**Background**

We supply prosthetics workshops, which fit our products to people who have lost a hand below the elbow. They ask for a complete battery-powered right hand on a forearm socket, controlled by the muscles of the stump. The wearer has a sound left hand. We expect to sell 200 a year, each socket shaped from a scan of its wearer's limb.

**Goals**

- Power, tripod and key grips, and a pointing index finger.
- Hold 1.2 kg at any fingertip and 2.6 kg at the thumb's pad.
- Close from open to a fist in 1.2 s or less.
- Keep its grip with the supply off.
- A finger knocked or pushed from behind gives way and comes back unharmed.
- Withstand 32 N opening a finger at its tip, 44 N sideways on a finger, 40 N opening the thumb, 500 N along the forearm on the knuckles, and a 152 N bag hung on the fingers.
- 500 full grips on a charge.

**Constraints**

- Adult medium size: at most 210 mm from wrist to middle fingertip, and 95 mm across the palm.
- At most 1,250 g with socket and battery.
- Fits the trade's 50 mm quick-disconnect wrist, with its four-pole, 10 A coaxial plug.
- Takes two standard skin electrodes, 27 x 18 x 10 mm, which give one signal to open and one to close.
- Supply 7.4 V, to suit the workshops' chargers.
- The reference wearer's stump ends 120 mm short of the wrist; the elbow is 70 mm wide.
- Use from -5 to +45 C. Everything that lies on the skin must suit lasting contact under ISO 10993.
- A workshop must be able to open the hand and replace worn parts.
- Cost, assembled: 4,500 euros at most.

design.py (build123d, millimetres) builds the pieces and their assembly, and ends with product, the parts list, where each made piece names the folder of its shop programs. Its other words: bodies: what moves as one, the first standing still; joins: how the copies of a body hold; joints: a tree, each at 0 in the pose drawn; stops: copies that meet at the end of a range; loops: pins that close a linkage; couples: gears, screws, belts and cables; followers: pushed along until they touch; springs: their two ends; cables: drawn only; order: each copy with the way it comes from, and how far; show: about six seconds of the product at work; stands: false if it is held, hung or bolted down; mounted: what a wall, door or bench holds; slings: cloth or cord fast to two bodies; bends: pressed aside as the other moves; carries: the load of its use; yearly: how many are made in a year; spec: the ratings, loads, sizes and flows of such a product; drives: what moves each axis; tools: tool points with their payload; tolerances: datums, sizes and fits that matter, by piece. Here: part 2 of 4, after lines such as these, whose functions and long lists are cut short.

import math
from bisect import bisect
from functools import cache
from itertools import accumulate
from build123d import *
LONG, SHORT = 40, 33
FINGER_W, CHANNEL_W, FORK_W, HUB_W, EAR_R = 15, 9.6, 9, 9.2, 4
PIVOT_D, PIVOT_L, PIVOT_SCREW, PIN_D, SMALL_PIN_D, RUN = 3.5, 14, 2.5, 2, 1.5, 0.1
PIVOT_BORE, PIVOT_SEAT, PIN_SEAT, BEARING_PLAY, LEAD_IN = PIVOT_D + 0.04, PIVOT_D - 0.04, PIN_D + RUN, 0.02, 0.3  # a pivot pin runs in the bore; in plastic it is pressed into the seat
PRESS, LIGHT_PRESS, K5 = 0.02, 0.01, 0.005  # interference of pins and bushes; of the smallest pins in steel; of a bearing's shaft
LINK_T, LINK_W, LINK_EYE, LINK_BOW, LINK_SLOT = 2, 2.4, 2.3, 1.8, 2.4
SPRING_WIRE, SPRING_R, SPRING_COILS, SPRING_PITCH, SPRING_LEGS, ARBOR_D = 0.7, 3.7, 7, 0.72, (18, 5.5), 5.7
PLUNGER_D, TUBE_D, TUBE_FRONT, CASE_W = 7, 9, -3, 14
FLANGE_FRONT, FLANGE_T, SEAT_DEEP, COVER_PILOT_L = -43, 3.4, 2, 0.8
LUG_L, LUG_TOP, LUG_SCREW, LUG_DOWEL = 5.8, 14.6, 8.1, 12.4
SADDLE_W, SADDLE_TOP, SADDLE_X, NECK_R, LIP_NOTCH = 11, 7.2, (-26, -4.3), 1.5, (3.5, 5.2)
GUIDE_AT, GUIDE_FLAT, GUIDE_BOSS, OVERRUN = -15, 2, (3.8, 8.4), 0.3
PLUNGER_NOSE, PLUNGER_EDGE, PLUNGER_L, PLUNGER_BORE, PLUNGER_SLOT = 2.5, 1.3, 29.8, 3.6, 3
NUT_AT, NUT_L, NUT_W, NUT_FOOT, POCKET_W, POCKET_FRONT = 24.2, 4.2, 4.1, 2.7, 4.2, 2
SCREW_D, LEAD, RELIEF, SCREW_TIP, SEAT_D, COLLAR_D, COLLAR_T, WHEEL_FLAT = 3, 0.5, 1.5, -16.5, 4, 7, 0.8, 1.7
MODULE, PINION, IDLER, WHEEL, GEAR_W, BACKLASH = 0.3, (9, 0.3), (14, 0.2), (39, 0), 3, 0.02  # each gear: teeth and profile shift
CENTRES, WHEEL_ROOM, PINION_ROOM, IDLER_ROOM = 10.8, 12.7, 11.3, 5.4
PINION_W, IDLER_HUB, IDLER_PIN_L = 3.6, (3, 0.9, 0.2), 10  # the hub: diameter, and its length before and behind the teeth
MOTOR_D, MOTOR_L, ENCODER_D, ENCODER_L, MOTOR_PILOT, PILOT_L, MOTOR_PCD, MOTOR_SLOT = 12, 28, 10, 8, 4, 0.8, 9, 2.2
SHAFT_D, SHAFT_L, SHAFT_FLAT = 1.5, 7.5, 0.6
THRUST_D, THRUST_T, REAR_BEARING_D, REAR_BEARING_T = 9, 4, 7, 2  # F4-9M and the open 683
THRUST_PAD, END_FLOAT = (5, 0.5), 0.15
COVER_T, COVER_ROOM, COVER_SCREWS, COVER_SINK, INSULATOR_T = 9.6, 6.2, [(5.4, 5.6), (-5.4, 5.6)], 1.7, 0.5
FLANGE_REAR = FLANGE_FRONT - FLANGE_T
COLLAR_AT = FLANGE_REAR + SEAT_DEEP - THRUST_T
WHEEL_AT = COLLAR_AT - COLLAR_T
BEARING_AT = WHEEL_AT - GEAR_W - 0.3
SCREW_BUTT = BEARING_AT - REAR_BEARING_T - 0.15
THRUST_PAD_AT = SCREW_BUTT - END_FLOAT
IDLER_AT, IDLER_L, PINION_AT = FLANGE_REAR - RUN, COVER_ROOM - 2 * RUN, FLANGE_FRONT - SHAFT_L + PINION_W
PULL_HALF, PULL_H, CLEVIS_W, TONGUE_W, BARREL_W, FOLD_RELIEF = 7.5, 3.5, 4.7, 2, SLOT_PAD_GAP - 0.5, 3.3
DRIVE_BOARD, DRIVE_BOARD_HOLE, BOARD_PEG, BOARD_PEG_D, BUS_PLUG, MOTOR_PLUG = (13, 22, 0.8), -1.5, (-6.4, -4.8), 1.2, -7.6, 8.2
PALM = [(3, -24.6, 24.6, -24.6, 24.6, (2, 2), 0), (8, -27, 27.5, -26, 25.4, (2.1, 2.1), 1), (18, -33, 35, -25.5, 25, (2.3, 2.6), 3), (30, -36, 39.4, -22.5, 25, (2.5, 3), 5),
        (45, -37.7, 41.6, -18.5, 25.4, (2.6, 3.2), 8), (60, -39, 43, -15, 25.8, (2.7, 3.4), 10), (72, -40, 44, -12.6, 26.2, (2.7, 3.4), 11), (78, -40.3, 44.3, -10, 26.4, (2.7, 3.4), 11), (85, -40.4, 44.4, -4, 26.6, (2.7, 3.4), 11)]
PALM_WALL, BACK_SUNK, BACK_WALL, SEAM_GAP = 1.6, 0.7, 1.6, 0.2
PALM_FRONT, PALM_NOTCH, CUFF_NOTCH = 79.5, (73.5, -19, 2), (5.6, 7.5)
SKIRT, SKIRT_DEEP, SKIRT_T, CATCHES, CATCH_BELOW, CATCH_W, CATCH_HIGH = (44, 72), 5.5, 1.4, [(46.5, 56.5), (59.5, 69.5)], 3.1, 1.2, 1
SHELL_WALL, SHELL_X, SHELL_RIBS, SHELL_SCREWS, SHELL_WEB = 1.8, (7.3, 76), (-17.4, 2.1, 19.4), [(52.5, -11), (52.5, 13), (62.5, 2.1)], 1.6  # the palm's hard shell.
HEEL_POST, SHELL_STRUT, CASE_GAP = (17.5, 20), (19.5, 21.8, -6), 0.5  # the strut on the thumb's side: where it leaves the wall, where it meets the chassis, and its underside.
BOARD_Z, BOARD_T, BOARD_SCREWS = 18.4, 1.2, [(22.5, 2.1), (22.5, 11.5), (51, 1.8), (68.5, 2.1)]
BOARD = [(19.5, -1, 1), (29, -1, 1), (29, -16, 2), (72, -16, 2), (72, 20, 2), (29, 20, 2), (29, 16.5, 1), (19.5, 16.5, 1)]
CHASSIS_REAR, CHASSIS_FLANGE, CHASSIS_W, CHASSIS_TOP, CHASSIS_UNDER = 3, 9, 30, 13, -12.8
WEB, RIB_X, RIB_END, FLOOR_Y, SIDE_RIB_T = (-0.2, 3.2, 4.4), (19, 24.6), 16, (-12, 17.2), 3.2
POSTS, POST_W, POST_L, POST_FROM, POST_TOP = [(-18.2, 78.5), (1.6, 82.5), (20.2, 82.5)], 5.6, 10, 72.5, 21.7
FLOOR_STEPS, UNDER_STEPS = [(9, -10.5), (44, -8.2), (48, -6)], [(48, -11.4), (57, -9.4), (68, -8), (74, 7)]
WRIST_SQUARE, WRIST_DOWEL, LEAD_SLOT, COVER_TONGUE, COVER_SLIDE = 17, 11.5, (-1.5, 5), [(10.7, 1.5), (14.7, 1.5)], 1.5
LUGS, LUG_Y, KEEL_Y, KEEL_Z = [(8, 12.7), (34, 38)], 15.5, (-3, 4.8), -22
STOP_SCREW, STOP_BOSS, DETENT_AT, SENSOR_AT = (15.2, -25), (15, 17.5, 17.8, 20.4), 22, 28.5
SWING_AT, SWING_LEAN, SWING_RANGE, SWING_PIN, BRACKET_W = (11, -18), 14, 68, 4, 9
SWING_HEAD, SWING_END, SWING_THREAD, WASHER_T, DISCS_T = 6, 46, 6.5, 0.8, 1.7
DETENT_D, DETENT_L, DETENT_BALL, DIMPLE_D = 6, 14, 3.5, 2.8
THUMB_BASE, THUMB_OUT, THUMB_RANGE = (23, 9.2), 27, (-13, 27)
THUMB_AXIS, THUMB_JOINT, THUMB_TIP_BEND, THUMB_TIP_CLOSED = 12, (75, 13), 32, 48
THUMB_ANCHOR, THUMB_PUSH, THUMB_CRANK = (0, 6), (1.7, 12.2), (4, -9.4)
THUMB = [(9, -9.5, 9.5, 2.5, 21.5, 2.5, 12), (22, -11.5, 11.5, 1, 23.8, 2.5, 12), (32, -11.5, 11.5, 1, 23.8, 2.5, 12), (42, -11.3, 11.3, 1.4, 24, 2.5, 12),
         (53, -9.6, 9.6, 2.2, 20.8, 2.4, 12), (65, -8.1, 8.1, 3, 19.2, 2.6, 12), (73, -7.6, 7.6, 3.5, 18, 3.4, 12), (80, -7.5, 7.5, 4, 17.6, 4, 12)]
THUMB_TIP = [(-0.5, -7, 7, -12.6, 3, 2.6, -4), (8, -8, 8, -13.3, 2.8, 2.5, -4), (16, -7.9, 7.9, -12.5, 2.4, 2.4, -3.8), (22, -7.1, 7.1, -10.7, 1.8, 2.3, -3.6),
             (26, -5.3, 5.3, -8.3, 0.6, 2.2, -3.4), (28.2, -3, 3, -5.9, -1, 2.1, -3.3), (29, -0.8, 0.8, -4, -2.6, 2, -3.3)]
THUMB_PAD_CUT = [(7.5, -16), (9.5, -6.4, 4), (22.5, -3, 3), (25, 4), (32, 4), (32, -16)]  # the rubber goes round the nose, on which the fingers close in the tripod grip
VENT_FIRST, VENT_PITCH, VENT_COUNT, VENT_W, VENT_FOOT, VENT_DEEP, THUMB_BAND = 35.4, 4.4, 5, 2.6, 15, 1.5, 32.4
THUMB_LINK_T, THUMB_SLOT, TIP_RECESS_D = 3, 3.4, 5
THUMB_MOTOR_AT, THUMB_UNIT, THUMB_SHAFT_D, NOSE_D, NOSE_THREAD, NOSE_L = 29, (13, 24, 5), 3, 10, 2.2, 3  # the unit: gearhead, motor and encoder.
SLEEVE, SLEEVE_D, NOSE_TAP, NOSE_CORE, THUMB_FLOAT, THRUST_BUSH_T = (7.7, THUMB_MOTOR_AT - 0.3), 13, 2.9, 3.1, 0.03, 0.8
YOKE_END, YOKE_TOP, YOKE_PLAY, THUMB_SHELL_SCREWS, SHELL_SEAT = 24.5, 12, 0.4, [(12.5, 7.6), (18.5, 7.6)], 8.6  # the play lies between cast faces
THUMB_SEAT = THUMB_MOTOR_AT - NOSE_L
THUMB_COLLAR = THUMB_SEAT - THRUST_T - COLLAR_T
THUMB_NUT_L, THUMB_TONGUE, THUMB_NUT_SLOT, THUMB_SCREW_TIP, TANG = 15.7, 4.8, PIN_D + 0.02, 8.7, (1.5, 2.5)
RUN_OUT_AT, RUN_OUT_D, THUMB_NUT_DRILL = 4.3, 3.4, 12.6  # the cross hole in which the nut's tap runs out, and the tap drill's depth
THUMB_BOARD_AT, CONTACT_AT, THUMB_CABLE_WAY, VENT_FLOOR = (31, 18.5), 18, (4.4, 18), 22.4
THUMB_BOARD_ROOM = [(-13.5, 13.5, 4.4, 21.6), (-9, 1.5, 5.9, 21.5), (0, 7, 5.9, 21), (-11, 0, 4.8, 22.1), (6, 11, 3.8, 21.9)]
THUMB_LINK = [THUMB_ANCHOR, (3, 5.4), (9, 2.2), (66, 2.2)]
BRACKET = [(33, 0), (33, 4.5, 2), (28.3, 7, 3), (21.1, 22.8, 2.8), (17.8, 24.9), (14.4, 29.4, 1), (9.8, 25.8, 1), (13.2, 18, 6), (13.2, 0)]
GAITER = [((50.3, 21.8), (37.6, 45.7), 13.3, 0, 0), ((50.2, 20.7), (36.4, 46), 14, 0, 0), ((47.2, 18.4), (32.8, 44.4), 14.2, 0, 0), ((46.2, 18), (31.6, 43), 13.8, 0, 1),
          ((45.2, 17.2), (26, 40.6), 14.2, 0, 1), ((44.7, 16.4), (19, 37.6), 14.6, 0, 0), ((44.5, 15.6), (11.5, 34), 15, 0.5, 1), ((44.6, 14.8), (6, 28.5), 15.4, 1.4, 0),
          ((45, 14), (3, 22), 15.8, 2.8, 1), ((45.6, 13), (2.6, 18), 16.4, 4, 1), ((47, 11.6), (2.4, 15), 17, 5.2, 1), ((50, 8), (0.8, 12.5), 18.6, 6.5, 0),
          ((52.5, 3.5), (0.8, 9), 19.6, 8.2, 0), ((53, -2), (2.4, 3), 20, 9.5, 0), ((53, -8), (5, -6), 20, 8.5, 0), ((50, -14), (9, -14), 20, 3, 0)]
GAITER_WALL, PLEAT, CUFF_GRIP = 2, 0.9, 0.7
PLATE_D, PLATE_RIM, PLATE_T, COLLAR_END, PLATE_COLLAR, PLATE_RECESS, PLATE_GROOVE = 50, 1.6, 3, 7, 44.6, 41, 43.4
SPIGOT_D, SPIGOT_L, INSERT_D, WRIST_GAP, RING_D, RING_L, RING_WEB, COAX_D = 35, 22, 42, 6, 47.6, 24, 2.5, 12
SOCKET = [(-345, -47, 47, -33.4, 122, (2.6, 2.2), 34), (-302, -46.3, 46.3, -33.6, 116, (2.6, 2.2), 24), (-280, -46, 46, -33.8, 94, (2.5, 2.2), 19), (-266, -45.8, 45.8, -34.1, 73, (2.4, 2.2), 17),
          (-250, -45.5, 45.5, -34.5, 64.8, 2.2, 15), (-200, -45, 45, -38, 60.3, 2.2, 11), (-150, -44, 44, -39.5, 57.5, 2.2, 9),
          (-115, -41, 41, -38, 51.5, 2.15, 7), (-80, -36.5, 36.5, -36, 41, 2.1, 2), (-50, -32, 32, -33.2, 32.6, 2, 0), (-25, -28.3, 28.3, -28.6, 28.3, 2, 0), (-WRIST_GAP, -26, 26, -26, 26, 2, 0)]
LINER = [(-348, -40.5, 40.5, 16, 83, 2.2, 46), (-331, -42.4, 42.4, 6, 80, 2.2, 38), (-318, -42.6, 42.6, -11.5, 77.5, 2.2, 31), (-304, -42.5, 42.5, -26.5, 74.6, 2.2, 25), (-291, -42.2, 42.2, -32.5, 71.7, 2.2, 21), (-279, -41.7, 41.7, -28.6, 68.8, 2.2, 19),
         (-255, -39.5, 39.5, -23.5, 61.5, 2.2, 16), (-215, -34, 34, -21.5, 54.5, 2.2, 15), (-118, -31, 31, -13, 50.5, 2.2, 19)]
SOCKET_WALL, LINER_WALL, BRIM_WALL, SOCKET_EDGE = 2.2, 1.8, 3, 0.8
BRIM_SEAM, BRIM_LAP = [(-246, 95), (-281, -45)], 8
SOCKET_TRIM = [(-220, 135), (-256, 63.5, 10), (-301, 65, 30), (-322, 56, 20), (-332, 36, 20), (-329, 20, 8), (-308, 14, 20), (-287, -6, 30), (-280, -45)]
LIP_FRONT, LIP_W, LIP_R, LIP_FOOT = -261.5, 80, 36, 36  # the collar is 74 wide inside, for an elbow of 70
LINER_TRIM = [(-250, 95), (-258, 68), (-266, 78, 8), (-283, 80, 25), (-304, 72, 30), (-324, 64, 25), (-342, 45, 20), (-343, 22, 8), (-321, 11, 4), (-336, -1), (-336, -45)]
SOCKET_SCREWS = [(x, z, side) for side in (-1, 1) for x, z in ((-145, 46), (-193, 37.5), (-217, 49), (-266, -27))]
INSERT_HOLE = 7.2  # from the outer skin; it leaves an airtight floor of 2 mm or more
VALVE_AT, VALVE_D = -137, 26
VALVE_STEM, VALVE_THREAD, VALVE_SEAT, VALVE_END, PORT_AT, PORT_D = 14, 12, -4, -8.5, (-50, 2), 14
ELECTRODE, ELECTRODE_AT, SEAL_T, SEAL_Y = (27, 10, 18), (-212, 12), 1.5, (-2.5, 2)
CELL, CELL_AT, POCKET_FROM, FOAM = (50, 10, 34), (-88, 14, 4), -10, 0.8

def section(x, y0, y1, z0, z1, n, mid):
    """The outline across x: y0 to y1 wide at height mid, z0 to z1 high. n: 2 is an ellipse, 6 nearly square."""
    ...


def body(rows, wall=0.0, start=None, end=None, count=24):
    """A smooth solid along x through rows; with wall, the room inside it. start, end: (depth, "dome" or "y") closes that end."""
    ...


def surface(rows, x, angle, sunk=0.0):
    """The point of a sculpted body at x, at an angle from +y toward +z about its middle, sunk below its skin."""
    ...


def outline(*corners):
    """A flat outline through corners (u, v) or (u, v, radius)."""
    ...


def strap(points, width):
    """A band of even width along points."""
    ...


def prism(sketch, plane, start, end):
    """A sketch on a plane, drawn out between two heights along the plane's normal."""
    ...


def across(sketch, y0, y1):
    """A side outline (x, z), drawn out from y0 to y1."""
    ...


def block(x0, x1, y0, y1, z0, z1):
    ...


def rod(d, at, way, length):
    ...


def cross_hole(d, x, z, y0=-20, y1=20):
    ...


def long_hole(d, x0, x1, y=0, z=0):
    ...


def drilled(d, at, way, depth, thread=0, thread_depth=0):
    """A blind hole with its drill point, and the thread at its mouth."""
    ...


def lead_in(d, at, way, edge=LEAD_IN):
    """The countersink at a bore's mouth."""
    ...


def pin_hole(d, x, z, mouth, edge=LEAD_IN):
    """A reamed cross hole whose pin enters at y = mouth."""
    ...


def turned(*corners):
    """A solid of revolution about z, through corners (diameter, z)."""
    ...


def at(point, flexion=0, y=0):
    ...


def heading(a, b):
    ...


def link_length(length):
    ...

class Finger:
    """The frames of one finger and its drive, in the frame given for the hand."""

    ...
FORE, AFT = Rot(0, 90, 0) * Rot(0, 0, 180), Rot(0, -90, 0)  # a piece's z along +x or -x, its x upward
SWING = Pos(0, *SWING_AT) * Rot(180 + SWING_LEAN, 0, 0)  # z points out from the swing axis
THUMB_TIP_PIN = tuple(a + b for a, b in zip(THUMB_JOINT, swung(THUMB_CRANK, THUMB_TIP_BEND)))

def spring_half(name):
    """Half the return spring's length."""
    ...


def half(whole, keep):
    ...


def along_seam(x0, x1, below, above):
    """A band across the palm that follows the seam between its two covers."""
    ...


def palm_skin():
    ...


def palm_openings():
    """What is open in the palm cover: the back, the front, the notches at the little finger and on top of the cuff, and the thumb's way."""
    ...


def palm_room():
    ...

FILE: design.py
def make_palm_shell():
    """The hard body under the palm's rubber: screwed to the chassis, and bearing on its floor by three ribs and the heel's post.
    Its sides run back past the outer drives and their boards, and each is propped on the chassis by a strut."""
    (heel, front), (notch_x, notch_y, notch_z), (strut_out, strut_in, strut_under), skin = SHELL_X, PALM_NOTCH, SHELL_STRUT, body(PALM, PALM_WALL + 0.05)
    steps = [corner for x, under in UNDER_STEPS for corner in ((x + 0.4, floor_under(x - 1)), (x + 0.4, under))]
    strut = outline((strut_in, RIB_END + RUN), (strut_in + SHELL_WALL, RIB_END + RUN), (strut_out + SHELL_WALL, 37), (strut_out, 37))
    with BuildPart() as part:
        add(skin)
        add(body(PALM, PALM_WALL + SHELL_WALL), mode=Mode.SUBTRACT)
        add([block(UNDER_STEPS[0][0] + 1, UNDER_STEPS[-1][0], y - 1, y + 1, -30, 0) & skin for y in SHELL_RIBS])
        add(across(outline(*steps, (90, steps[-1][1]), (90, 5), (steps[0][0], 5)), POSTS[0][0] - POST_W / 2 - 0.4, POSTS[-1][0] + POST_W / 2 + 0.4), mode=Mode.SUBTRACT)
        add(block(*HEEL_POST, FLOOR_Y[0] - 1, FLOOR_Y[0] + 3, -30, CHASSIS_UNDER) & skin)
        add([rod(7.5, (x, y, -30), (0, 0, 1), 30 + floor_under(x)) & skin for x, y in SHELL_SCREWS])
        # cut back round the detent, the thumb's swing and the little finger's plunger
        add(prism(outline((0, -8.6), (36, -8.6, 3), (46, -5, 3), (48.4, 5), (48.4, 21, 2), (58, 25, 4), (58, 50), (0, 50)), Plane.XY, -30, strut_under), mode=Mode.SUBTRACT)
        add([block(0, strut_out, 0, 50, strut_under, 30), block(notch_x - 3, 90, -50, notch_y - 1, -30, notch_z)], mode=Mode.SUBTRACT)
        add([block(heel - 1, heel + SHELL_WALL, -40, -CHASSIS_W / 2 - RUN, -30, 20) & skin, prism(strut, Plane.XY, strut_under, 20) & skin])
        add(prism(outline((RIB_END - 1, strut_under), (RIB_END + 4, strut_under), (RIB_END - 1, 4)), Plane.YZ, strut_out - 1, strut_in + 3), mode=Mode.SUBTRACT)  # passes the thumb's bracket on the way in
        add(along_seam(heel, front, 60, -SEAM_GAP), mode=Mode.INTERSECT)
        add(along_seam(SKIRT[0] - COVER_SLIDE - SEAM_GAP, 90, SKIRT_DEEP + SEAM_GAP, 5), mode=Mode.SUBTRACT)  # room for the back cover's skirts
        for f, through in ((Finger("index"), 0), (Finger("little"), 6)):  # room for the outer drives' gear cases, boards and guide pins
            drive, half = f.drive, GUIDE_BOSS[1] / 2 + 0.4
            add(drive * prism(case_outline(CASE_GAP), Plane.YZ, FLANGE_REAR - COVER_T - 2, FLANGE_FRONT + CASE_GAP), mode=Mode.SUBTRACT)
            add(board_place(f) * prism(outline(*drive_board_outline(CASE_GAP + 0.2)), Plane.XY, -1, DRIVE_BOARD[2] + 0.6), mode=Mode.SUBTRACT)
            add([drive * long_hole(TUBE_D + 0.6, FLANGE_FRONT, 0), drive * block(GUIDE_AT - 2.3, GUIDE_AT + 2.3 + 2 * through, -half, half, guide_pin_z() - 2.3 - through, 0)], mode=Mode.SUBTRACT)
        for x, y in SHELL_SCREWS:
            add([rod(2.8, (x, y, -30), (0, 0, 1), 30), rod(5, (x, y, -30), (0, 0, 1), 30 + floor_under(x) - SHELL_WEB)], mode=Mode.SUBTRACT)
    return part.part


def make_palm_cover():
    with BuildPart() as part:
        add(palm_skin())
        add(palm_room(), mode=Mode.SUBTRACT)
        for opening in palm_openings():
            add(opening, mode=Mode.SUBTRACT)
    return part.part


# ---- Thumb, outside

def gaiter_ring(inner, outer, half_width, bulge, sunk=0.0, inner_sunk=None):
    span, middle = math.dist(inner, outer), [(a + b) / 2 for a, b in zip(inner, outer)]
    ring = section(0, sunk - half_width - bulge, half_width - sunk, (sunk if inner_sunk is None else inner_sunk) - span / 2, span / 2 - sunk, 2.5 + bulge / 25, 0)
    return ring.moved(at(middle, heading(inner, outer) + 90))


@cache
def gaiter_skin():
    def toward(a, b):
        share = min(0.4, 1.6 / math.dist(a[1], b[1]))
        return *([u + (v - u) * share for u, v in zip(p, q)] for p, q in zip(a[:2], b[:2])), *(u + (v - u) * share for u, v in zip(a[2:4], b[2:4]))

    rings = []
    for k, row in enumerate(GAITER):
        if row[4]:
            rings += [gaiter_ring(*toward(row, GAITER[k - 1])), gaiter_ring(*row[:4], PLEAT, 0.2), gaiter_ring(*toward(row, GAITER[k + 1]))]
        else:
            rings.append(gaiter_ring(*row[:4]))
    return SWING * Solid.make_loft(rings, ruled=True)


@cache
def gaiter_room():
    base = at(THUMB_BASE, -THUMB_OUT)
    cuff = [section(x, CUFF_GRIP - 11.5, 11.5 - CUFF_GRIP, 0.4, 23.8 - CUFF_GRIP, 2.5, 12).moved(base) for x in (32, 26)]  # stretched over the thumb's shells
    last = GAITER[-1]
    rings = [gaiter_ring(*row[:4], GAITER_WALL) for row in GAITER[4:-1]] + [gaiter_ring((last[0][0], last[0][1] - 1), (last[1][0], last[1][1] - 1), *last[2:4], GAITER_WALL)]
    return SWING * Solid.make_loft(cuff + rings, ruled=True)


@cache
def gaiter_seat():
    """What the gaiter's rim lies against."""
    return [body(PALM), long_hole(PLATE_D + 0.6, -5, 4)]


def make_gaiter():
    with BuildPart() as part:
        add(gaiter_skin())
        add(gaiter_room(), mode=Mode.SUBTRACT)
        for seat in gaiter_seat():
            add(seat, mode=Mode.SUBTRACT)
    return part.part


@cache
def thumb_body():
    """Both shells of the thumb as one solid. They are screwed to the sleeve, which carries the base pivot and the screw's thrust."""
    (x, z), ear, (board_x, board_z), (wide, long, thick) = THUMB_JOINT, CHANNEL_W / 2, THUMB_BOARD_AT, DRIVE_BOARD
    top, front, encoder = board_z + thick, board_x + long / 2, THUMB_MOTOR_AT + sum(THUMB_UNIT[:2]) + 0.4
    with BuildSketch() as nose:  # the end is cut back to two ears
        add(outline((x - 18.5, -2), (x - 8, 8.6, 4), (x, z - 3.6), (x, z + 3.6), (x - 4, z + 9), (90, z + 9), (90, -2)))
        with Locations((x, z)):
            Circle(3.6, mode=Mode.SUBTRACT)
    behind_vents = body(THUMB, VENT_DEEP) + prism(outline((-7.5, THUMB_AXIS), (7.5, THUMB_AXIS), (7.5, VENT_FLOOR, 3), (-7.5, VENT_FLOOR, 3)), Plane.YZ, board_x, front + 3.4)
    with BuildPart() as part:
        add(body(THUMB))
        add(block(THUMB_BAND - 0.5, THUMB_BAND + 0.5, -15, 15, -5, 30) - body(THUMB, 0.8), mode=Mode.SUBTRACT)  # the groove that ends the band for the gaiter's cuff
        for k in range(VENT_COUNT):  # blind, so that nothing gets at the board
            with BuildSketch() as vent:
                with Locations((VENT_FIRST + k * VENT_PITCH, VENT_FOOT + 8)):
                    SlotOverall(16, VENT_W, rotation=90)
            add([across(vent.sketch, *span) - behind_vents for span in ((4.5, 15), (-15, -4.5))], mode=Mode.SUBTRACT)
        add(across(nose.sketch, -12, 12), mode=Mode.SUBTRACT)
        add(block(x - 5.5, 90, -ear, ear, -5, 30), mode=Mode.SUBTRACT)
        add(prism(outline((x - 13, -3.2, 3), (x, -3.2), (x, 3.2), (x - 13, 3.2, 3)), Plane.XY, THUMB_AXIS, 30), mode=Mode.SUBTRACT)  # notch on the outer side
        add(block(0, 90, -THUMB_SLOT / 2, THUMB_SLOT / 2, -5, THUMB_AXIS), mode=Mode.SUBTRACT)  # the link's channel
        # seats of the sleeve and the motor, and the board's room
        add(across(outline((0, -9), (YOKE_END + RUN, -9), (YOKE_END + RUN, YOKE_TOP + RUN), (0, YOKE_TOP + RUN)), -FINGER_W / 2, FINGER_W / 2), mode=Mode.SUBTRACT)
        add([long_hole(SLEEVE_D + RUN, 0, THUMB_MOTOR_AT, 0, THUMB_AXIS), long_hole(MOTOR_D + 0.3, SLEEVE[1], encoder, 0, THUMB_AXIS)], mode=Mode.SUBTRACT)
        add(long_hole(ENCODER_D + 0.3, encoder, encoder + THUMB_UNIT[2], 0, THUMB_AXIS), mode=Mode.SUBTRACT)
        add(block(board_x - long / 2 - RUN, front + RUN, -wide / 2 - RUN, wide / 2 + RUN, board_z, top + RUN), mode=Mode.SUBTRACT)
        for k, (start, end, side, ceiling) in enumerate(THUMB_BOARD_ROOM):  # the first is open down to the drive
            add(block(board_x + start, board_x + end, -side, side, board_z if k else THUMB_AXIS, ceiling), mode=Mode.SUBTRACT)
        # the motor's flat lead turns round the motor and runs along its side; the bus lead is laid in from the seat
        add([long_hole(MOTOR_D + 2.4, front + 1, front + 7, 0, THUMB_AXIS), block(front + 2, x - 6, 0, MOTOR_D / 2 + 1, THUMB_AXIS - 2.3, THUMB_AXIS + 2.3)], mode=Mode.SUBTRACT)
        add([long_hole(3.4, 0, board_x - long / 2, *THUMB_CABLE_WAY), long_hole(4.2, 0, SLEEVE[0] + 3.2, 0, CONTACT_AT)], mode=Mode.SUBTRACT)
        add([cross_hole(PIVOT_SEAT, x, z), cross_hole(5, x, z, PIVOT_L / 2 - RUN, 12), cross_hole(5, x, z, -12, RUN - PIVOT_L / 2)], mode=Mode.SUBTRACT)
        add([lead_in(PIVOT_SEAT, (x, side * (PIVOT_L / 2 - RUN), z), (0, -side, 0)) for side in (1, -1)], mode=Mode.SUBTRACT)
        for screw in THUMB_SHELL_SCREWS:
            add([cross_hole(2.2, *screw), cross_hole(4.2, *screw, SHELL_SEAT, 15), cross_hole(4.2, *screw, -15, -SHELL_SEAT)], mode=Mode.SUBTRACT)
    return part.part


def make_thumb_shell():
    return half(thumb_body(), Keep.BOTTOM)


def make_thumb_base_shell():
    return half(thumb_body(), Keep.TOP)


@cache
def thumb_tip_skin():
    return body(THUMB_TIP, start=(4, "y"))


def thumb_pad_key(play):
    return block(13 - play, 20 + play, -1.5 - play, 1.5 + play, -7, -2 + play)


def make_thumb_tip():
    with BuildSketch() as relief:  # room for the shells' ears
        Circle(4.2)
        add(outline((0, 0), (3.6, -2), (-0.6, -9.5), (-6, -9.5)))
    with BuildPart() as part:
        add(thumb_tip_skin())
        add([across(relief.sketch, HUB_W / 2, 12), across(relief.sketch, -12, -HUB_W / 2)], mode=Mode.SUBTRACT)
        with BuildSketch(Plane.XZ):
            Circle(3.6)
            with Locations((6, -1.5)):
                Circle(3.6)
            make_hull()
        extrude(amount=HUB_W / 2, both=True)
        add(across(outline(*THUMB_PAD_CUT), -12, 12), mode=Mode.SUBTRACT)
        add(thumb_pad_key(0.1), mode=Mode.SUBTRACT)
        encoder = THUMB_MOTOR_AT + sum(THUMB_UNIT) + 0.4 - THUMB_JOINT[0]  # the closed tip clears the motor's end
        add(Rot(0, -THUMB_TIP_CLOSED, 0) * long_hole(ENCODER_D + 0.8, -12, encoder, 0, THUMB_AXIS - THUMB_JOINT[1]), mode=Mode.SUBTRACT)
        add(across(outline((-3, -5), (THUMB_CRANK[0] + 2.8, -6.4, 2), (THUMB_CRANK[0] + 2.8, -16), (-3, -16)), -THUMB_SLOT / 2, THUMB_SLOT / 2), mode=Mode.SUBTRACT)
        add([*pin_hole(PIVOT_BORE, 0, 0, HUB_W / 2), cross_hole(PIN_SEAT, *THUMB_CRANK)], mode=Mode.SUBTRACT)
        add([cross_hole(TIP_RECESS_D, *THUMB_CRANK, *span) for span in ((HUB_W / 2 - RUN, 12), (-12, RUN - HUB_W / 2))], mode=Mode.SUBTRACT)  # the crank pin ends in a recess
    return part.part


def make_thumb_pad():
    with BuildPart() as part:
        add(thumb_tip_skin())
        add(across(outline(*THUMB_PAD_CUT), -12, 12), mode=Mode.INTERSECT)
        add(thumb_pad_key(0))
    return part.part


# ---- Socket

def wall_place(x, z, side):
    """A frame on the outer socket's side wall, with z pointing out of it."""
    angle = min(range(-80, 81), key=lambda a: abs(socket_ring(x)[a].Z - z))
    a, b, point = socket_ring(x)[angle - 1], socket_ring(x)[angle + 1], socket_ring(x)[angle]
    normal = (b - a).cross(surface(SOCKET, x + 6, angle) - surface(SOCKET, x - 6, angle)).normalized()
    return Location(Plane((point.X, side * point.Y, point.Z), x_dir=(normal.Y, -side * normal.X, 0), z_dir=(normal.X, side * normal.Y, normal.Z)))


@cache
def socket_ring(x):
    return {angle: surface(SOCKET, x, angle) for angle in range(-81, 82)}


def valve_place():
    top, fall = surface(SOCKET, VALVE_AT, 90), surface(SOCKET, VALVE_AT - 8, 90).Z - surface(SOCKET, VALVE_AT + 8, 90).Z
    return Pos(top) * Rot(0, math.degrees(math.atan2(fall, 16)), 0)


def behind_trim(trim):
    return across(outline(*trim, (-400, trim[-1][1]), (-400, trim[0][1])), -70, 70)


def cell_section(grown):
    with BuildSketch() as sketch:
        RectangleRounded(CELL[1] + 2 * grown, CELL[2] + 2 * grown, 3 + grown)
    return sketch.sketch


def make_outer_socket():
    (cell_x, cell_y, cell_z), long = CELL_AT, CELL[0]
    with BuildPart() as part:
        add(socket_skin())
        add(socket_skin(SOCKET_WALL) & block(-400, -WRIST_GAP - RING_L - 2, -70, 70, -70, 135), mode=Mode.SUBTRACT)
        add([long_hole(RING_D + 0.2, -WRIST_GAP - RING_L, 0), long_hole(RING_D - 5, -45, 0)], mode=Mode.SUBTRACT)
        rim = 2 * SOCKET[-1][2]  # the edge at the wrist is bevelled
        add(Pos(-WRIST_GAP, 0, 0) * FORE * turned((rim - 2 * SOCKET_EDGE - 2, 1), (rim + 2, -SOCKET_EDGE - 1), (rim + 2, 1)), mode=Mode.SUBTRACT)
        # shelf with two pockets for the cells
        with BuildPart(mode=Mode.PRIVATE) as shelf:
            front = cell_x + long / 2 + FOAM
            add(block(cell_x + POCKET_FROM, front + 1.5, -60, 60, cell_z - 0.8, cell_z + 0.8) & socket_skin(1))
            for y in (cell_y, -cell_y):
                add(prism(Pos(y, cell_z) * cell_section(FOAM + 1.5), Plane.YZ, cell_x + POCKET_FROM, front + 1.5))
                add(prism(Pos(y, cell_z) * cell_section(FOAM), Plane.YZ, cell_x - long, front), mode=Mode.SUBTRACT)
                add(long_hole(5, cell_x, cell_x + long, y, cell_z), mode=Mode.SUBTRACT)  # lets the powder out
        add(shelf.part)
        add(behind_trim(SOCKET_TRIM), mode=Mode.SUBTRACT)
        for screw in SOCKET_SCREWS:
            add([wall_place(*screw) * rod(3.3, (0, 0, -5), (0, 0, 1), 8), wall_place(*screw) * rod(6.2, (0, 0, -0.3), (0, 0, 1), 3)], mode=Mode.SUBTRACT)
        for place, d, head in ((valve_place(), VALVE_STEM + 0.2, VALVE_D), (wall_place(*PORT_AT, 1), PORT_D + 0.2, PORT_D + 4)):
            add(place * rod(head + 1, (0, 0, -3.6), (0, 0, 1), 2.2) & socket_skin(0.5))
            add([place * rod(d, (0, 0, -6), (0, 0, 1), 9), place * rod(head + 0.4, (0, 0, -1), (0, 0, 1), 5)], mode=Mode.SUBTRACT)
    return part.part


def electrode_place(side):
    """The frame of an electrode: x forward, y out of the limb."""
    x, z = ELECTRODE_AT
    return Pos(x, side * (surface(LINER, x, 0).Y - LINER_WALL + ELECTRODE[1] / 2 - 2), z) * Rot(0, 0, -side * 4) * Rot(90 - 90 * side, 0, 0)


def electrode_window(grown, y0, y1):
    with BuildSketch() as sketch:
        RectangleRounded(ELECTRODE[0] + 2 * grown, ELECTRODE[2] + 2 * grown, 1.5 + grown)
    return across(sketch.sketch, y0, y1)


def lip_outline(sunk):
    """The collar in plan: round in front, and open toward the back."""
    front, half, back = LIP_FRONT - sunk, LIP_W / 2 - sunk, LINER[0][0] - 10
    return outline((front, -half, LIP_R - sunk), (front, half, LIP_R - sunk), (back, half), (back, -half))


@cache
def socket_skin(wall=0):
    return body(SOCKET, wall, count=36)


@cache
def liner_skin(wall=0):
    return body(LINER, wall, end=(28, "dome"))


def behind_seam_of_brim(lap=0):
    return behind_trim([(x + lap, z) for x, z in BRIM_SEAM])


def make_inner_socket():
    within = socket_skin(SOCKET_WALL + RUN)
    with BuildPart() as part:
        add(liner_skin())
        add([wall_place(*screw) * turned((0, -1), (9, -1), (16, -18), (0, -18)) & within for screw in SOCKET_SCREWS])
        add(valve_place() * rod(VALVE_STEM + 5, (0, 0, VALVE_SEAT), (0, 0, -1), 14))
        add([electrode_place(side) * electrode_window(SEAL_T + 2, -ELECTRODE[1], SEAL_Y[1]) for side in (1, -1)])
        add([liner_skin(LINER_WALL), behind_seam_of_brim()], mode=Mode.SUBTRACT)
        add([wall_place(*screw) * rod(4, (0, 0, 0), (0, 0, -1), INSERT_HOLE) for screw in SOCKET_SCREWS], mode=Mode.SUBTRACT)
        add(valve_place() * rod(VALVE_STEM + 0.2, (0, 0, 0), (0, 0, -1), 20), mode=Mode.SUBTRACT)
        add([electrode_place(side) * electrode_window(SEAL_T, -ELECTRODE[1], ELECTRODE[1]) for side in (1, -1)], mode=Mode.SUBTRACT)
    return part.part


def make_brim():
    """The inner socket's soft end, printed from the same scan as the cup: it gives over the elbow and seals on the skin. Its tongue is bonded inside the cup, and covers the hard edge."""
    with BuildPart() as part:
        add(liner_skin() & behind_seam_of_brim())
        add(liner_skin(LINER_WALL) & behind_seam_of_brim(BRIM_LAP))
        add(prism(lip_outline(0), Plane.XY, LIP_FOOT, 85))  # the lip that stands up round the elbow's crease
        for room in (liner_skin(BRIM_WALL), prism(lip_outline(BRIM_WALL), Plane.XY, LIP_FOOT - 1, 110), behind_trim(LINER_TRIM)):
            add(room, mode=Mode.SUBTRACT)
    return part.part


# ---- Links and pins

def flat_link(points, width, thickness):
    with BuildPart() as part:
        with BuildSketch():
            add(strap(points, width))
            with Locations(points[0], points[-1]):
                Circle(LINK_EYE)
                Circle((PIN_D + 0.05) / 2, mode=Mode.SUBTRACT)
        extrude(amount=thickness)
    return part.part


def coupling_link(length):
    """Bowed to pass the return spring."""
    span = link_length(length)
    return flat_link([(0, 0), (span - 13, 0), (span - 5, -LINK_BOW), (span, 0)], LINK_W, LINK_T)


def make_long_link():
    return coupling_link(LONG)


def make_short_link():
    return coupling_link(SHORT)


def make_thumb_link():
    return flat_link([*THUMB_LINK, THUMB_TIP_PIN], 4, THUMB_LINK_T)

@cache
def inner_pull_casting():
    with BuildPart() as part:
        with BuildSketch(Plane.XZ):
            with Locations((PULL_HALF / 2, 0)):
                SlotCenterToCenter(PULL_HALF, PULL_H)
        extrude(amount=CLEVIS_W / 2, both=True)
        # shoulders and slot are cut back toward the edges, so that the link turns by 99 degrees and folds by 122, either way; the plunger slides in for the rest
        tongue, edge = (PLUNGER_SLOT - 0.2) / 2, PULL_HALF - FOLD_RELIEF
        shoulder, slot = (outline((end, -2), (edge, -2), (apex, 0), (edge, 2), (end, 2)) for end, apex in ((-3, PLUNGER_NOSE + 0.9), (12, PULL_HALF - 2.1)))
        add([across(shoulder, tongue, 4), across(shoulder, -4, -tongue), across(slot, -TONGUE_W / 2 - RUN, TONGUE_W / 2 + RUN)], mode=Mode.SUBTRACT)
    return part.part


def make_inner_pull_link():
    with BuildPart() as part:
        add(inner_pull_casting())
        add([*pin_hole(SMALL_PIN_D + 0.05, 0, 0, (PLUNGER_SLOT - 0.2) / 2), *pin_hole(SMALL_PIN_D - LIGHT_PRESS, PULL_HALF, 0, CLEVIS_W / 2)], mode=Mode.SUBTRACT)
    return part.part


@cache
def outer_pull_casting():
    with BuildPart() as part:
        with BuildSketch(Plane.XZ):
            with Locations((PULL_HALF / 2, 0)):
                SlotCenterToCenter(PULL_HALF, PULL_H)
        extrude(amount=2, both=True)
        add([block(-3, FOLD_RELIEF, TONGUE_W / 2, 4, -3, 3), block(-3, FOLD_RELIEF, -4, -TONGUE_W / 2, -3, 3)], mode=Mode.SUBTRACT)
        add(cross_hole(4.2, PULL_HALF, 0, -BARREL_W / 2, BARREL_W / 2))
    return part.part


def make_outer_pull_link():
    with BuildPart() as part:
        add(outer_pull_casting())
        add([*pin_hole(SMALL_PIN_D + 0.05, 0, 0, TONGUE_W / 2), *pin_hole(PIN_D - PRESS, PULL_HALF, 0, BARREL_W / 2)], mode=Mode.SUBTRACT)
    return part.part


def lathe_piece(outside, inside=None):
    """A turned piece from its outer and inner contours, each (diameter, z) with z rising."""
    with BuildPart() as part:
        add(turned(*outside, *(inside or [(0, outside[0][1]), (0, outside[-1][1])])[::-1]))
    return part.part


def chamfered(d, length, edge=0.2):
    return [(d - 2 * edge, 0), (d, edge), (d, length - edge), (d - 2 * edge, length)]


def bore(d, length):
    return [(d, 0), (d, length)]


def make_pivot_pin():
    return lathe_piece(chamfered(PIVOT_D, PIVOT_L), bore(PIVOT_SCREW, PIVOT_L))


def return_spring(name):
    """A torsion spring round the middle pivot, wound along z."""
    coil = Edge.make_helix(SPRING_PITCH, 2 * spring_half(name), SPRING_R)
    first, last = (Vector((coil % end).X, (coil % end).Y).normalized() for end in (0, 1))
    legs = [Edge.make_line(coil @ 0 - first * SPRING_LEGS[0], coil @ 0), Edge.make_line(coil @ 1, coil @ 1 + last * SPRING_LEGS[1])]
    with BuildPart() as part:
        with BuildSketch(Plane(legs[0] @ 0, z_dir=first)):
            Circle(SPRING_WIRE / 2)
        sweep(path=Wire([legs[0], *(coil.trim(k / 16, (k + 1) / 16) for k in range(16)), legs[1]]), is_frenet=False)
    return part.part


def make_return_spring():
    return return_spring("middle")


def make_ring_return_spring():
    return return_spring("ring")


# ---- Finger drive

def case_outline(grown=0.0):
    with BuildSketch() as sketch:
        with Locations((0, CENTRES / 2)):
            SlotCenterToCenter(CENTRES, CASE_W + 2 * grown, rotation=90)
    return sketch.sketch


def cover_pilot(stock=0.0):
    """The spigot on the flange that centres the gear cover, and with it the screw's rear bearing."""
    d, high = WHEEL_ROOM - BEARING_PLAY + 2 * stock, COVER_PILOT_L + stock
    return [(d, 0), (d, high - LEAD_IN), (d - 2 * LEAD_IN, high)]


def mesh_distance(first, second):
    """The centre distance of two gears with their profile shifts."""
    count, cut = first[0] + second[0], math.radians(20)
    angle, involute = cut, math.tan(cut) - cut + 2 * math.tan(cut) * (first[1] + second[1]) / count
    for _ in range(8):
        angle -= (math.tan(angle) - angle - involute) / math.tan(angle) ** 2
    return MODULE * count / 2 * math.cos(cut) / math.cos(angle)


def idler_at():
    """The idler's axis (y, z), in mesh with the wheel on the screw and with the pinion above it."""
    to_wheel, to_pinion = mesh_distance(IDLER, WHEEL), mesh_distance(IDLER, PINION)
    z = (to_wheel ** 2 - to_pinion ** 2 + CENTRES ** 2) / (2 * CENTRES)
    return math.sqrt(to_wheel ** 2 - z * z), z


def housing_casting(stock=0.0):
    """The screw pulls 4.3 mm under the lug's foot. A saddle, in which the motor lies, leads that moment from the lug into the tube's sides."""
    half, foot, wide, (rear, front) = TUBE_D / 2 - RUN, TUBE_D / 2 - 0.2, SADDLE_W / 2, SADDLE_X
    encoder, high = FLANGE_FRONT + MOTOR_L + PILOT_L + 0.4, SADDLE_TOP + NECK_R + 1.5
    with BuildPart() as part:
        add(prism(outline((-half, -0.9), (half, -0.9), (wide, 2, 4), (wide, high), (half, high + 1), (-half, high + 1), (-wide, high), (-wide, 2, 4)), Plane.YZ, rear, front))
        add(prism(outline((-half, -0.9), (half, -0.9), (half, LUG_TOP, 3), (-half, LUG_TOP, 3)), Plane.YZ, -LUG_L, stock))
        add(across(outline((rear, -1), (encoder, SADDLE_TOP, 6), (-LUG_L, SADDLE_TOP, NECK_R), (-LUG_L, 20), (rear, 20)), -9, 9), mode=Mode.SUBTRACT)
        seat = turned((0, rear), (MOTOR_D + 0.5, rear), (MOTOR_D + 0.5, encoder), (ENCODER_D + 0.5, encoder + 1), (ENCODER_D + 0.5, -LUG_L, 0.8), (0, -LUG_L))
        add(Pos(0, 0, CENTRES) * FORE * seat, mode=Mode.SUBTRACT)
        add(long_hole(TUBE_D, FLANGE_FRONT, TUBE_FRONT))
        add(across(outline((TUBE_FRONT, -6), (2, -6), (2, foot), (TUBE_FRONT, foot, NECK_R)), -6, 6), mode=Mode.SUBTRACT)
        add(prism(case_outline(), Plane.YZ, FLANGE_REAR - stock, FLANGE_FRONT))
        add(Pos(FLANGE_REAR, 0, 0) * Rot(0, -90, 0) * turned((0, 0), *cover_pilot(stock), (0, COVER_PILOT_L + stock)))
        add(cross_hole(GUIDE_BOSS[0], GUIDE_AT, guide_pin_z(), -GUIDE_BOSS[1] / 2, GUIDE_BOSS[1] / 2))
    return part.part


def guide_pin_z():
    return -GUIDE_FLAT - SMALL_PIN_D / 2 - 0.05


def make_drive_housing():
    y, z = idler_at()
    with BuildPart() as part:
        add(housing_casting())
        add([long_hole(PLUNGER_D, FLANGE_REAR, 1), long_hole(THRUST_D + BEARING_PLAY, FLANGE_REAR - COVER_PILOT_L, FLANGE_REAR + SEAT_DEEP)], mode=Mode.SUBTRACT)
        add(lead_in(THRUST_D + BEARING_PLAY, (FLANGE_REAR - COVER_PILOT_L, 0, 0), (1, 0, 0)), mode=Mode.SUBTRACT)
        add(block(TUBE_FRONT - LIP_NOTCH[0], 0, -LIP_NOTCH[1] / 2, LIP_NOTCH[1] / 2, -6, 0), mode=Mode.SUBTRACT)  # room in the tube's lower lip for the pull link when it folds
        # a keyhole: the motor's shaft passes the slot, and its pilot is then pushed back into the reamed seat
        add([long_hole(MOTOR_PILOT + BEARING_PLAY, FLANGE_REAR, FLANGE_FRONT, 0, CENTRES), block(FLANGE_REAR, FLANGE_FRONT, -MOTOR_SLOT / 2, MOTOR_SLOT / 2, CENTRES, 20)], mode=Mode.SUBTRACT)
        add([long_hole(SMALL_PIN_D - PRESS, FLANGE_REAR, FLANGE_FRONT, y, z), lead_in(SMALL_PIN_D - PRESS, (FLANGE_REAR, y, z), (1, 0, 0), 0.2)], mode=Mode.SUBTRACT)
        for y in (MOTOR_PCD / 2, -MOTOR_PCD / 2):
            add([long_hole(1.8, FLANGE_REAR, FLANGE_FRONT, y, CENTRES), long_hole(3.2, FLANGE_REAR, FLANGE_REAR + 1.7, y, CENTRES)], mode=Mode.SUBTRACT)
        add([long_hole(1.6, FLANGE_REAR, FLANGE_FRONT, y, z) for y, z in COVER_SCREWS], mode=Mode.SUBTRACT)
        add([long_hole(2.5, -LUG_L, 0, 0, LUG_SCREW), long_hole(PIN_D - PRESS, -LUG_L, 0, 0, LUG_DOWEL), lead_in(PIN_D - PRESS, (0, 0, LUG_DOWEL), (-1, 0, 0))], mode=Mode.SUBTRACT)
        add(pin_hole(SMALL_PIN_D - PRESS, GUIDE_AT, guide_pin_z(), GUIDE_BOSS[1] / 2), mode=Mode.SUBTRACT)
    return part.part


def gear_room():
    y, z = idler_at()
    with BuildSketch() as sketch:
        for centre, d in (((0, 0), WHEEL_ROOM), ((0, CENTRES), PINION_ROOM), ((-y, z), IDLER_ROOM)):
            with Locations(centre):
                Circle(d / 2)
    return sketch.sketch


def screw_notch(y, z):
    with BuildSketch() as sketch:
        with Locations((y + math.copysign(2, y), z)):
            SlotCenterToCenter(4, 3.4)
    return sketch.sketch


def cover_peg():
    return -BOARD_PEG[1], BOARD_PEG[0] + CENTRES / 2 - DRIVE_BOARD_HOLE


def make_gear_cover():
    """Stands on its joint face; y points from the screw to the motor."""
    idler_y, idler_z = idler_at()
    with BuildPart() as part:
        extrude(case_outline(), COVER_T)
        extrude(gear_room(), COVER_ROOM, mode=Mode.SUBTRACT)
        # the bearing's outer ring slides in its seat and takes no thrust; behind it lies the pad on which the screw's end pushes when the finger opens
        seat = FLANGE_REAR - THRUST_PAD_AT
        add([rod(REAR_BEARING_D + LIGHT_PRESS, (0, 0, 0), (0, 0, 1), seat), lead_in(REAR_BEARING_D, (0, 0, COVER_ROOM), (0, 0, 1))], mode=Mode.SUBTRACT)
        add(rod(THRUST_PAD[0] + 0.05, (0, 0, 0), (0, 0, 1), seat + THRUST_PAD[1]), mode=Mode.SUBTRACT)
        add(drilled(SMALL_PIN_D + 0.05, (-idler_y, idler_z, COVER_ROOM), (0, 0, 1), 1.2), mode=Mode.SUBTRACT)  # steadies the idler's pin, which clocks the cover
        add(rod(BOARD_PEG_D, (*cover_peg(), COVER_T), (0, 0, 1), INSULATOR_T + DRIVE_BOARD[2]))  # clocks the drive board
        for x, y in COVER_SCREWS:
            add([rod(1.8, (x, y, 0), (0, 0, 1), COVER_T), prism(screw_notch(x, y), Plane.XY, COVER_T - COVER_SINK, COVER_T)], mode=Mode.SUBTRACT)
        add(rod(1.6, (0, CENTRES / 2, 0), (0, 0, 1), COVER_T), mode=Mode.SUBTRACT)
    return part.part


def make_thrust_pad():
    return lathe_piece(bore(*THRUST_PAD))


def screw_thread(length):
    """The tip, thread and relief of a lead screw."""
    core = SCREW_D - 1.6 * LEAD
    return [(core, 0), (SCREW_D, 0.4), (SCREW_D, length), (core, length), (core, length + RELIEF)]


def lead_screw_contour():
    thread, collar = SCREW_TIP - FLANGE_REAR - SEAT_DEEP - 0.2, SCREW_TIP - COLLAR_AT
    seat, end, washer, journal = SCREW_TIP - BEARING_AT, SCREW_TIP - SCREW_BUTT, SEAT_D + K5, 3 + K5
    return [*screw_thread(thread), (washer - 0.4, thread + RELIEF), (washer, thread + RELIEF + 0.2), (washer, collar), (COLLAR_D, collar), (COLLAR_D, collar + COLLAR_T),
            (SEAT_D, collar + COLLAR_T), (SEAT_D, seat - 0.15), (SEAT_D - 0.3, seat), (journal, seat), (journal, end - LEAD_IN), (3 - 2 * LEAD_IN, end)]


def make_lead_screw():
    with BuildPart() as part:
        add(lathe_piece(lead_screw_contour()))
        add(block(WHEEL_FLAT, SEAT_D, -SEAT_D, SEAT_D, SCREW_TIP - WHEEL_AT, 50), mode=Mode.SUBTRACT)  # the flat that the wheel drives
    return part.part


def plunger_contour():
    """z = 0 at the pin."""
    d = PLUNGER_D - 0.05
    return [(d - 2 * PLUNGER_EDGE, -PLUNGER_NOSE), (d, PLUNGER_EDGE - PLUNGER_NOSE), (d, PLUNGER_L - LEAD_IN), (d - 2 * LEAD_IN, PLUNGER_L)]


def nut_pocket():
    """Along the plunger, and across it."""
    with BuildSketch() as sketch:
        with Locations(((POCKET_FRONT + NUT_AT + NUT_L) / 2, 0)):
            SlotOverall(NUT_AT + NUT_L - POCKET_FRONT, POCKET_W)
    return sketch.sketch


def lost_motion():
    """How far the plunger slides back over its nut, until the nut's corners meet the pocket's round end."""
    return NUT_AT - POCKET_FRONT - POCKET_W / 2 + math.sqrt(POCKET_W ** 2 - NUT_W ** 2) / 2


UNDERSIDE = Plane((0, 0, 0), x_dir=(0, 0, 1), z_dir=(-1, 0, 0))  # of a plunger or its nut


def make_plunger():
    """The nut lies loose in a long pocket and pulls on its rear end. A push on the finger's back slides the plunger in over the standing nut, so that the finger folds away."""
    half, root = PLUNGER_SLOT / 2, PLUNGER_NOSE + 0.5
    with BuildPart() as part:
        add(lathe_piece(plunger_contour()))
        add(drilled(PLUNGER_BORE, (0, 0, PLUNGER_L), (0, 0, -1), PLUNGER_L - NUT_AT), mode=Mode.SUBTRACT)
        add(prism(outline((-half, -5), (half, -5), (half, root, 1.3), (-half, root, 1.3)), Plane.YZ, -5, 5), mode=Mode.SUBTRACT)
        add(block(-5, -GUIDE_FLAT, -5, 5, -5, NUT_AT + 0.5), mode=Mode.SUBTRACT)  # the guide pin runs on this flat
        add([prism(nut_pocket(), UNDERSIDE, -POCKET_W / 2, 5), cross_hole(SMALL_PIN_D - LIGHT_PRESS, 0, 0)], mode=Mode.SUBTRACT)
    return part.part


def nut_outline():
    with BuildSketch() as sketch:
        Rectangle(NUT_L - NUT_W / 2, NUT_W, align=(Align.MIN, Align.CENTER))
        with Locations((NUT_L - NUT_W / 2, 0)):
            Circle(NUT_W / 2)
    return sketch.sketch


def make_drive_nut():
    """Its flanks keep it from turning, its round back pulls the plunger, and its foot meets the guide pin at the open stop."""
    with BuildPart() as part:
        add(prism(nut_outline(), UNDERSIDE, -NUT_W / 2, NUT_FOOT))
        add(rod(SCREW_D, (0, 0, 0), (0, 0, 1), NUT_L), mode=Mode.SUBTRACT)
    return part.part


def tip_diameter(gear):
    return MODULE * (gear[0] + 2 + 2 * gear[1])


def teeth(gear):
    """An involute spur gear's outline, with a tooth on +x."""
    (count, shift), tip, cut = gear, tip_diameter(gear) / 2, math.radians(20)
    pitch, base, root = MODULE * count / 2, MODULE * count / 2 * math.cos(cut), tip - 2.25 * MODULE
    involute = lambda r: math.tan(math.acos(min(base / r, 1))) - math.acos(min(base / r, 1))
    half_angle = lambda r: (MODULE * (math.pi / 2 + 2 * shift * math.tan(cut)) - BACKLASH) / (2 * pitch) + involute(pitch) - involute(r)
    radii = [root + 2.25 * MODULE * k / 4 for k in range(5)]
    flank = lambda k, side: [(r * math.cos(a), r * math.sin(a)) for r in radii for a in [2 * math.pi * k / count + side * half_angle(r)]]
    with BuildSketch() as sketch:
        with BuildLine():
            for k in range(count):
                Spline(flank(k, -1))
                Line(flank(k, -1)[-1], flank(k, 1)[-1])
                Spline(flank(k, 1))
                Line(flank(k, 1)[0], flank(k + 1, -1)[0])
        make_face()
    return sketch.sketch


def gear_turns():
    """How far idler and pinion are turned about their axes to be in mesh with the wheel."""
    y, z = idler_at()
    meshed = lambda turn, toward, first, second: toward + 180 + (180 - (turn - toward) * first[0]) / second[0]
    idler = meshed(0, math.degrees(math.atan2(y, z)), WHEEL, IDLER)
    return idler, meshed(idler, math.degrees(math.atan2(-y, CENTRES - z)), IDLER, PINION)


def flatted(d, flat):
    """The bore for a shaft with a flat, with room for retaining compound."""
    with BuildSketch() as sketch:
        Circle(d / 2 + 0.01)
        with Locations((flat + 0.01, 0)):
            Rectangle(d, d, align=(Align.MIN, Align.CENTER), mode=Mode.SUBTRACT)
    return sketch.sketch


def make_wheel():
    with BuildPart() as part:
        extrude(teeth(WHEEL), GEAR_W, dir=(0, 0, 1))
        extrude(flatted(SEAT_D, WHEEL_FLAT), 5, both=True, mode=Mode.SUBTRACT)
    return part.part


def make_idler():
    """Long enough to take the pinion close to the motor's bearing, and the wheel behind the thrust bearing."""
    d, before, behind = IDLER_HUB
    with BuildPart() as part:
        add(rod(d, (0, 0, 0), (0, 0, 1), IDLER_L))
        add(prism(teeth(IDLER), Plane.XY, before, IDLER_L - behind))
        add(rod(SMALL_PIN_D + 0.05, (0, 0, 0), (0, 0, 1), IDLER_L), mode=Mode.SUBTRACT)
    return part.part


def make_pinion():
    with BuildPart() as part:
        extrude(teeth(PINION), PINION_W, dir=(0, 0, 1))
        extrude(flatted(SHAFT_D, SHAFT_FLAT), 5, both=True, mode=Mode.SUBTRACT)
    return part.part


def drive_board_outline(grown=0.0):
    x, y, r = DRIVE_BOARD[1] / 2 + grown, DRIVE_BOARD[0] / 2 + grown, 3 + grown
    return [(-x, -y, r), (x, -y, r), (x, y, r), (-x, y, r)]


def drive_board_shape(thickness):
    with BuildPart() as part:
        extrude(outline(*drive_board_outline()), thickness)
        with Locations((DRIVE_BOARD_HOLE, 0)):
            Hole(0.9)
        with Locations(BOARD_PEG):
            Hole((BOARD_PEG_D + 0.2) / 2)
    return part.part


def make_drive_board():
    return drive_board_shape(DRIVE_BOARD[2])


def make_thumb_board():
    return drive_board_shape(DRIVE_BOARD[2])


def make_board_insulator():
    return drive_board_shape(INSULATOR_T)


def make_main_board():
    with BuildPart() as part:
        extrude(outline(*BOARD), BOARD_T)
        with Locations(*BOARD_SCREWS):
            Hole(1.1)
    return part.part


# ---- Thumb drive and bracket

def thumb_slot():
    return at(THUMB_BASE, -THUMB_OUT) * across(outline((-20, 0), (0, 0), (2.6, -2.6), (20, -2.6), (20, 15.8), (0, 15.8), (-20, 11.2)), -THUMB_SLOT / 2, THUMB_SLOT / 2)


@cache
def bracket_casting():
    with BuildPart() as part:
        add(across(outline(*BRACKET), -BRACKET_W / 2, BRACKET_W / 2))
        add(long_hole(BRACKET_W, BRACKET[-1][0], BRACKET[0][0]))
        add(thumb_slot(), mode=Mode.SUBTRACT)
    return part.part


def contact_place():
    """The contact screw's tip, where the open thumb meets it, in the swing's frame; z points at the thumb."""
    return at(THUMB_BASE, THUMB_RANGE[0] - THUMB_OUT) * Pos(SLEEVE[0], 0, CONTACT_AT) * Rot(0, 90, 0)


def detent_way(swing):
    """Where the keel faces the bracket's barrel at that swing, in the bracket's frame."""
    angle = math.radians(SWING_LEAN + swing)
    return Vector(0, math.cos(angle), -math.sin(angle))


def bracket_pins():
    return [((0, 0), PIVOT_BORE), (THUMB_ANCHOR, PIN_D - PRESS), (THUMB_PUSH, PIN_D - PRESS)]


def make_thumb_bracket():
    base = at(THUMB_BASE, -THUMB_OUT)
    with BuildPart() as part:
        add(bracket_casting())
        add(long_hole(SWING_PIN + 0.05, 0, 40), mode=Mode.SUBTRACT)
        for point, d in bracket_pins():
            add([base * cut for cut in pin_hole(d, *point, BRACKET_W / 2)], mode=Mode.SUBTRACT)
        add(contact_place() * rod(3, (0, 0, -1), (0, 0, -1), 12), mode=Mode.SUBTRACT)
        for swing in (0, SWING_RANGE):
            add(drilled(DIMPLE_D, Vector(DETENT_AT, 0, 0) + detent_way(swing) * 5, -detent_way(swing), 0.9), mode=Mode.SUBTRACT)
        add(drilled(3.05, Vector(SENSOR_AT, 0, 0) + detent_way(0) * 5, -detent_way(0), 1.6), mode=Mode.SUBTRACT)
    return part.part


def swing_pin_contour():
    """The head runs in the rear lug and draws the bracket against the friction washer; the shank runs in the front lug."""
    head, length = BRACKET[-1][0] - LUGS[0][0], SWING_END - LUGS[0][0]
    return [(SWING_HEAD - 0.4, 0), (SWING_HEAD, 0.2), (SWING_HEAD, head), (SWING_PIN, head), (SWING_PIN, length - 0.5), (SWING_PIN - 1, length)]


def make_swing_pin():
    return lathe_piece(swing_pin_contour())


def sleeve_bores():
    """Diameter and depth from the motor's end: the nose's thread, tapped two pitches further than the nose goes in; its core; the seat of thrust bearing and bush; and the nut's guide."""
    return [(NOSE_D, NOSE_TAP), (NOSE_D - 0.5, NOSE_CORE), (THRUST_D + BEARING_PLAY, SLEEVE[1] - THUMB_COLLAR + THRUST_BUSH_T + THUMB_FLOAT), (PLUNGER_D, SLEEVE[1] - SLEEVE[0])]


def sleeve_casting(stock=0.0):
    """The thumb's backbone: a barrel for the drive, on two legs that straddle the bracket."""
    under = THUMB_AXIS - SLEEVE_D / 2
    with BuildSketch() as leg:
        Circle(4.3)
        add(outline((0, 4.3), (3.5, 4.5, 3), (SLEEVE[0], YOKE_TOP), (YOKE_END, YOKE_TOP), (YOKE_END, under), (20, under), (2, -3.8)))
    with BuildPart() as part:
        add(across(leg.sketch, -FINGER_W / 2, FINGER_W / 2))
        add([long_hole(SLEEVE_D, SLEEVE[0], SLEEVE[1] + stock, 0, THUMB_AXIS), long_hole(3.8, SLEEVE[0], SLEEVE[0] + 3, 0, CONTACT_AT)])  # the boss meets the contact screw
        add([sleeve_gap(), cross_hole(5, 0, 0, PIVOT_L / 2 - RUN, 9), cross_hole(5, 0, 0, -9, RUN - PIVOT_L / 2)], mode=Mode.SUBTRACT)
        rear, flat = THUMB_BOARD_AT[0] - DRIVE_BOARD[1] / 2 - 1, THUMB_AXIS + MOTOR_D / 2  # under the board the barrel has a flat, level with the motor
        add(across(outline((rear - 4, flat + 2), (rear, flat), (40, flat), (40, flat + 2)), -9, 9), mode=Mode.SUBTRACT)
    return part.part


def sleeve_gap():
    """The room between the legs; its bevel clears the link in the open thumb."""
    under, half = THUMB_AXIS - SLEEVE_D / 2, (BRACKET_W + YOKE_PLAY) / 2
    return across(outline((-30, -30), (YOKE_END, -30), (YOKE_END, under), (SLEEVE[0] + 2, under), (SLEEVE[0], under + 1), (SLEEVE[0], 40), (-30, 40)), -half, half)


def make_thumb_sleeve():
    with BuildPart() as part:
        add(sleeve_casting())
        for d, depth in sleeve_bores():
            add(long_hole(d, SLEEVE[1] - depth, SLEEVE[1], 0, THUMB_AXIS), mode=Mode.SUBTRACT)
        add(pin_hole(PIVOT_D - PRESS, 0, 0, PIVOT_L / 2 - RUN), mode=Mode.SUBTRACT)
        add([drilled(1.6, (x, side * FINGER_W / 2, z), (0, -side, 0), 4.6, 2, 3.8) for x, z in THUMB_SHELL_SCREWS for side in (1, -1)], mode=Mode.SUBTRACT)
    return part.part


def thumb_nut_contour():
    return [(2.4, -2.5), (5.6, -0.9), (5.6, THUMB_TONGUE), (PLUNGER_D - 0.05, THUMB_TONGUE), (PLUNGER_D - 0.05, THUMB_NUT_L - LEAD_IN), (PLUNGER_D - 0.05 - 2 * LEAD_IN, THUMB_NUT_L)]


def make_thumb_nut():
    with BuildPart() as part:
        add(lathe_piece(thumb_nut_contour()))
        add([drilled(SCREW_D - LEAD, (0, 0, THUMB_NUT_L), (0, 0, -1), THUMB_NUT_DRILL, SCREW_D, THUMB_NUT_L - RUN_OUT_AT), cross_hole(RUN_OUT_D, 0, RUN_OUT_AT)], mode=Mode.SUBTRACT)
        add([block(-5, 5, THUMB_LINK_T / 2, 5, -5, THUMB_TONGUE), block(-5, 5, -5, -THUMB_LINK_T / 2, -5, THUMB_TONGUE)], mode=Mode.SUBTRACT)
        with BuildSketch(Plane.XZ):
            SlotCenterToCenter(1, THUMB_NUT_SLOT)
        extrude(amount=5, both=True, mode=Mode.SUBTRACT)
    return part.part


def thumb_screw_contour():
    """The collar pushes on the thrust bearing as the thumb closes, and on the bronze bush as it opens."""
    end, collar, seat = THUMB_SEAT - THUMB_SCREW_TIP, THUMB_COLLAR - THUMB_SCREW_TIP, SEAT_D + LIGHT_PRESS
    return [*screw_thread(collar - RELIEF), (COLLAR_D, collar), (COLLAR_D, collar + COLLAR_T), (seat, collar + COLLAR_T), (seat, end - 0.6), (3.6, end - 0.4)]


def make_thrust_bush():
    return ring(SCREW_D + 0.2, THRUST_D - 0.05, 0, THRUST_BUSH_T)


def make_thumb_screw():
    end = thumb_screw_contour()[-1][1]
    with BuildPart() as part:
        add(lathe_piece(thumb_screw_contour()))
        add(block(-3, 3, -TANG[0] / 2 - 0.03, TANG[0] / 2 + 0.03, end - TANG[1], end + 1), mode=Mode.SUBTRACT)  # takes the gearhead's tang
    return part.part
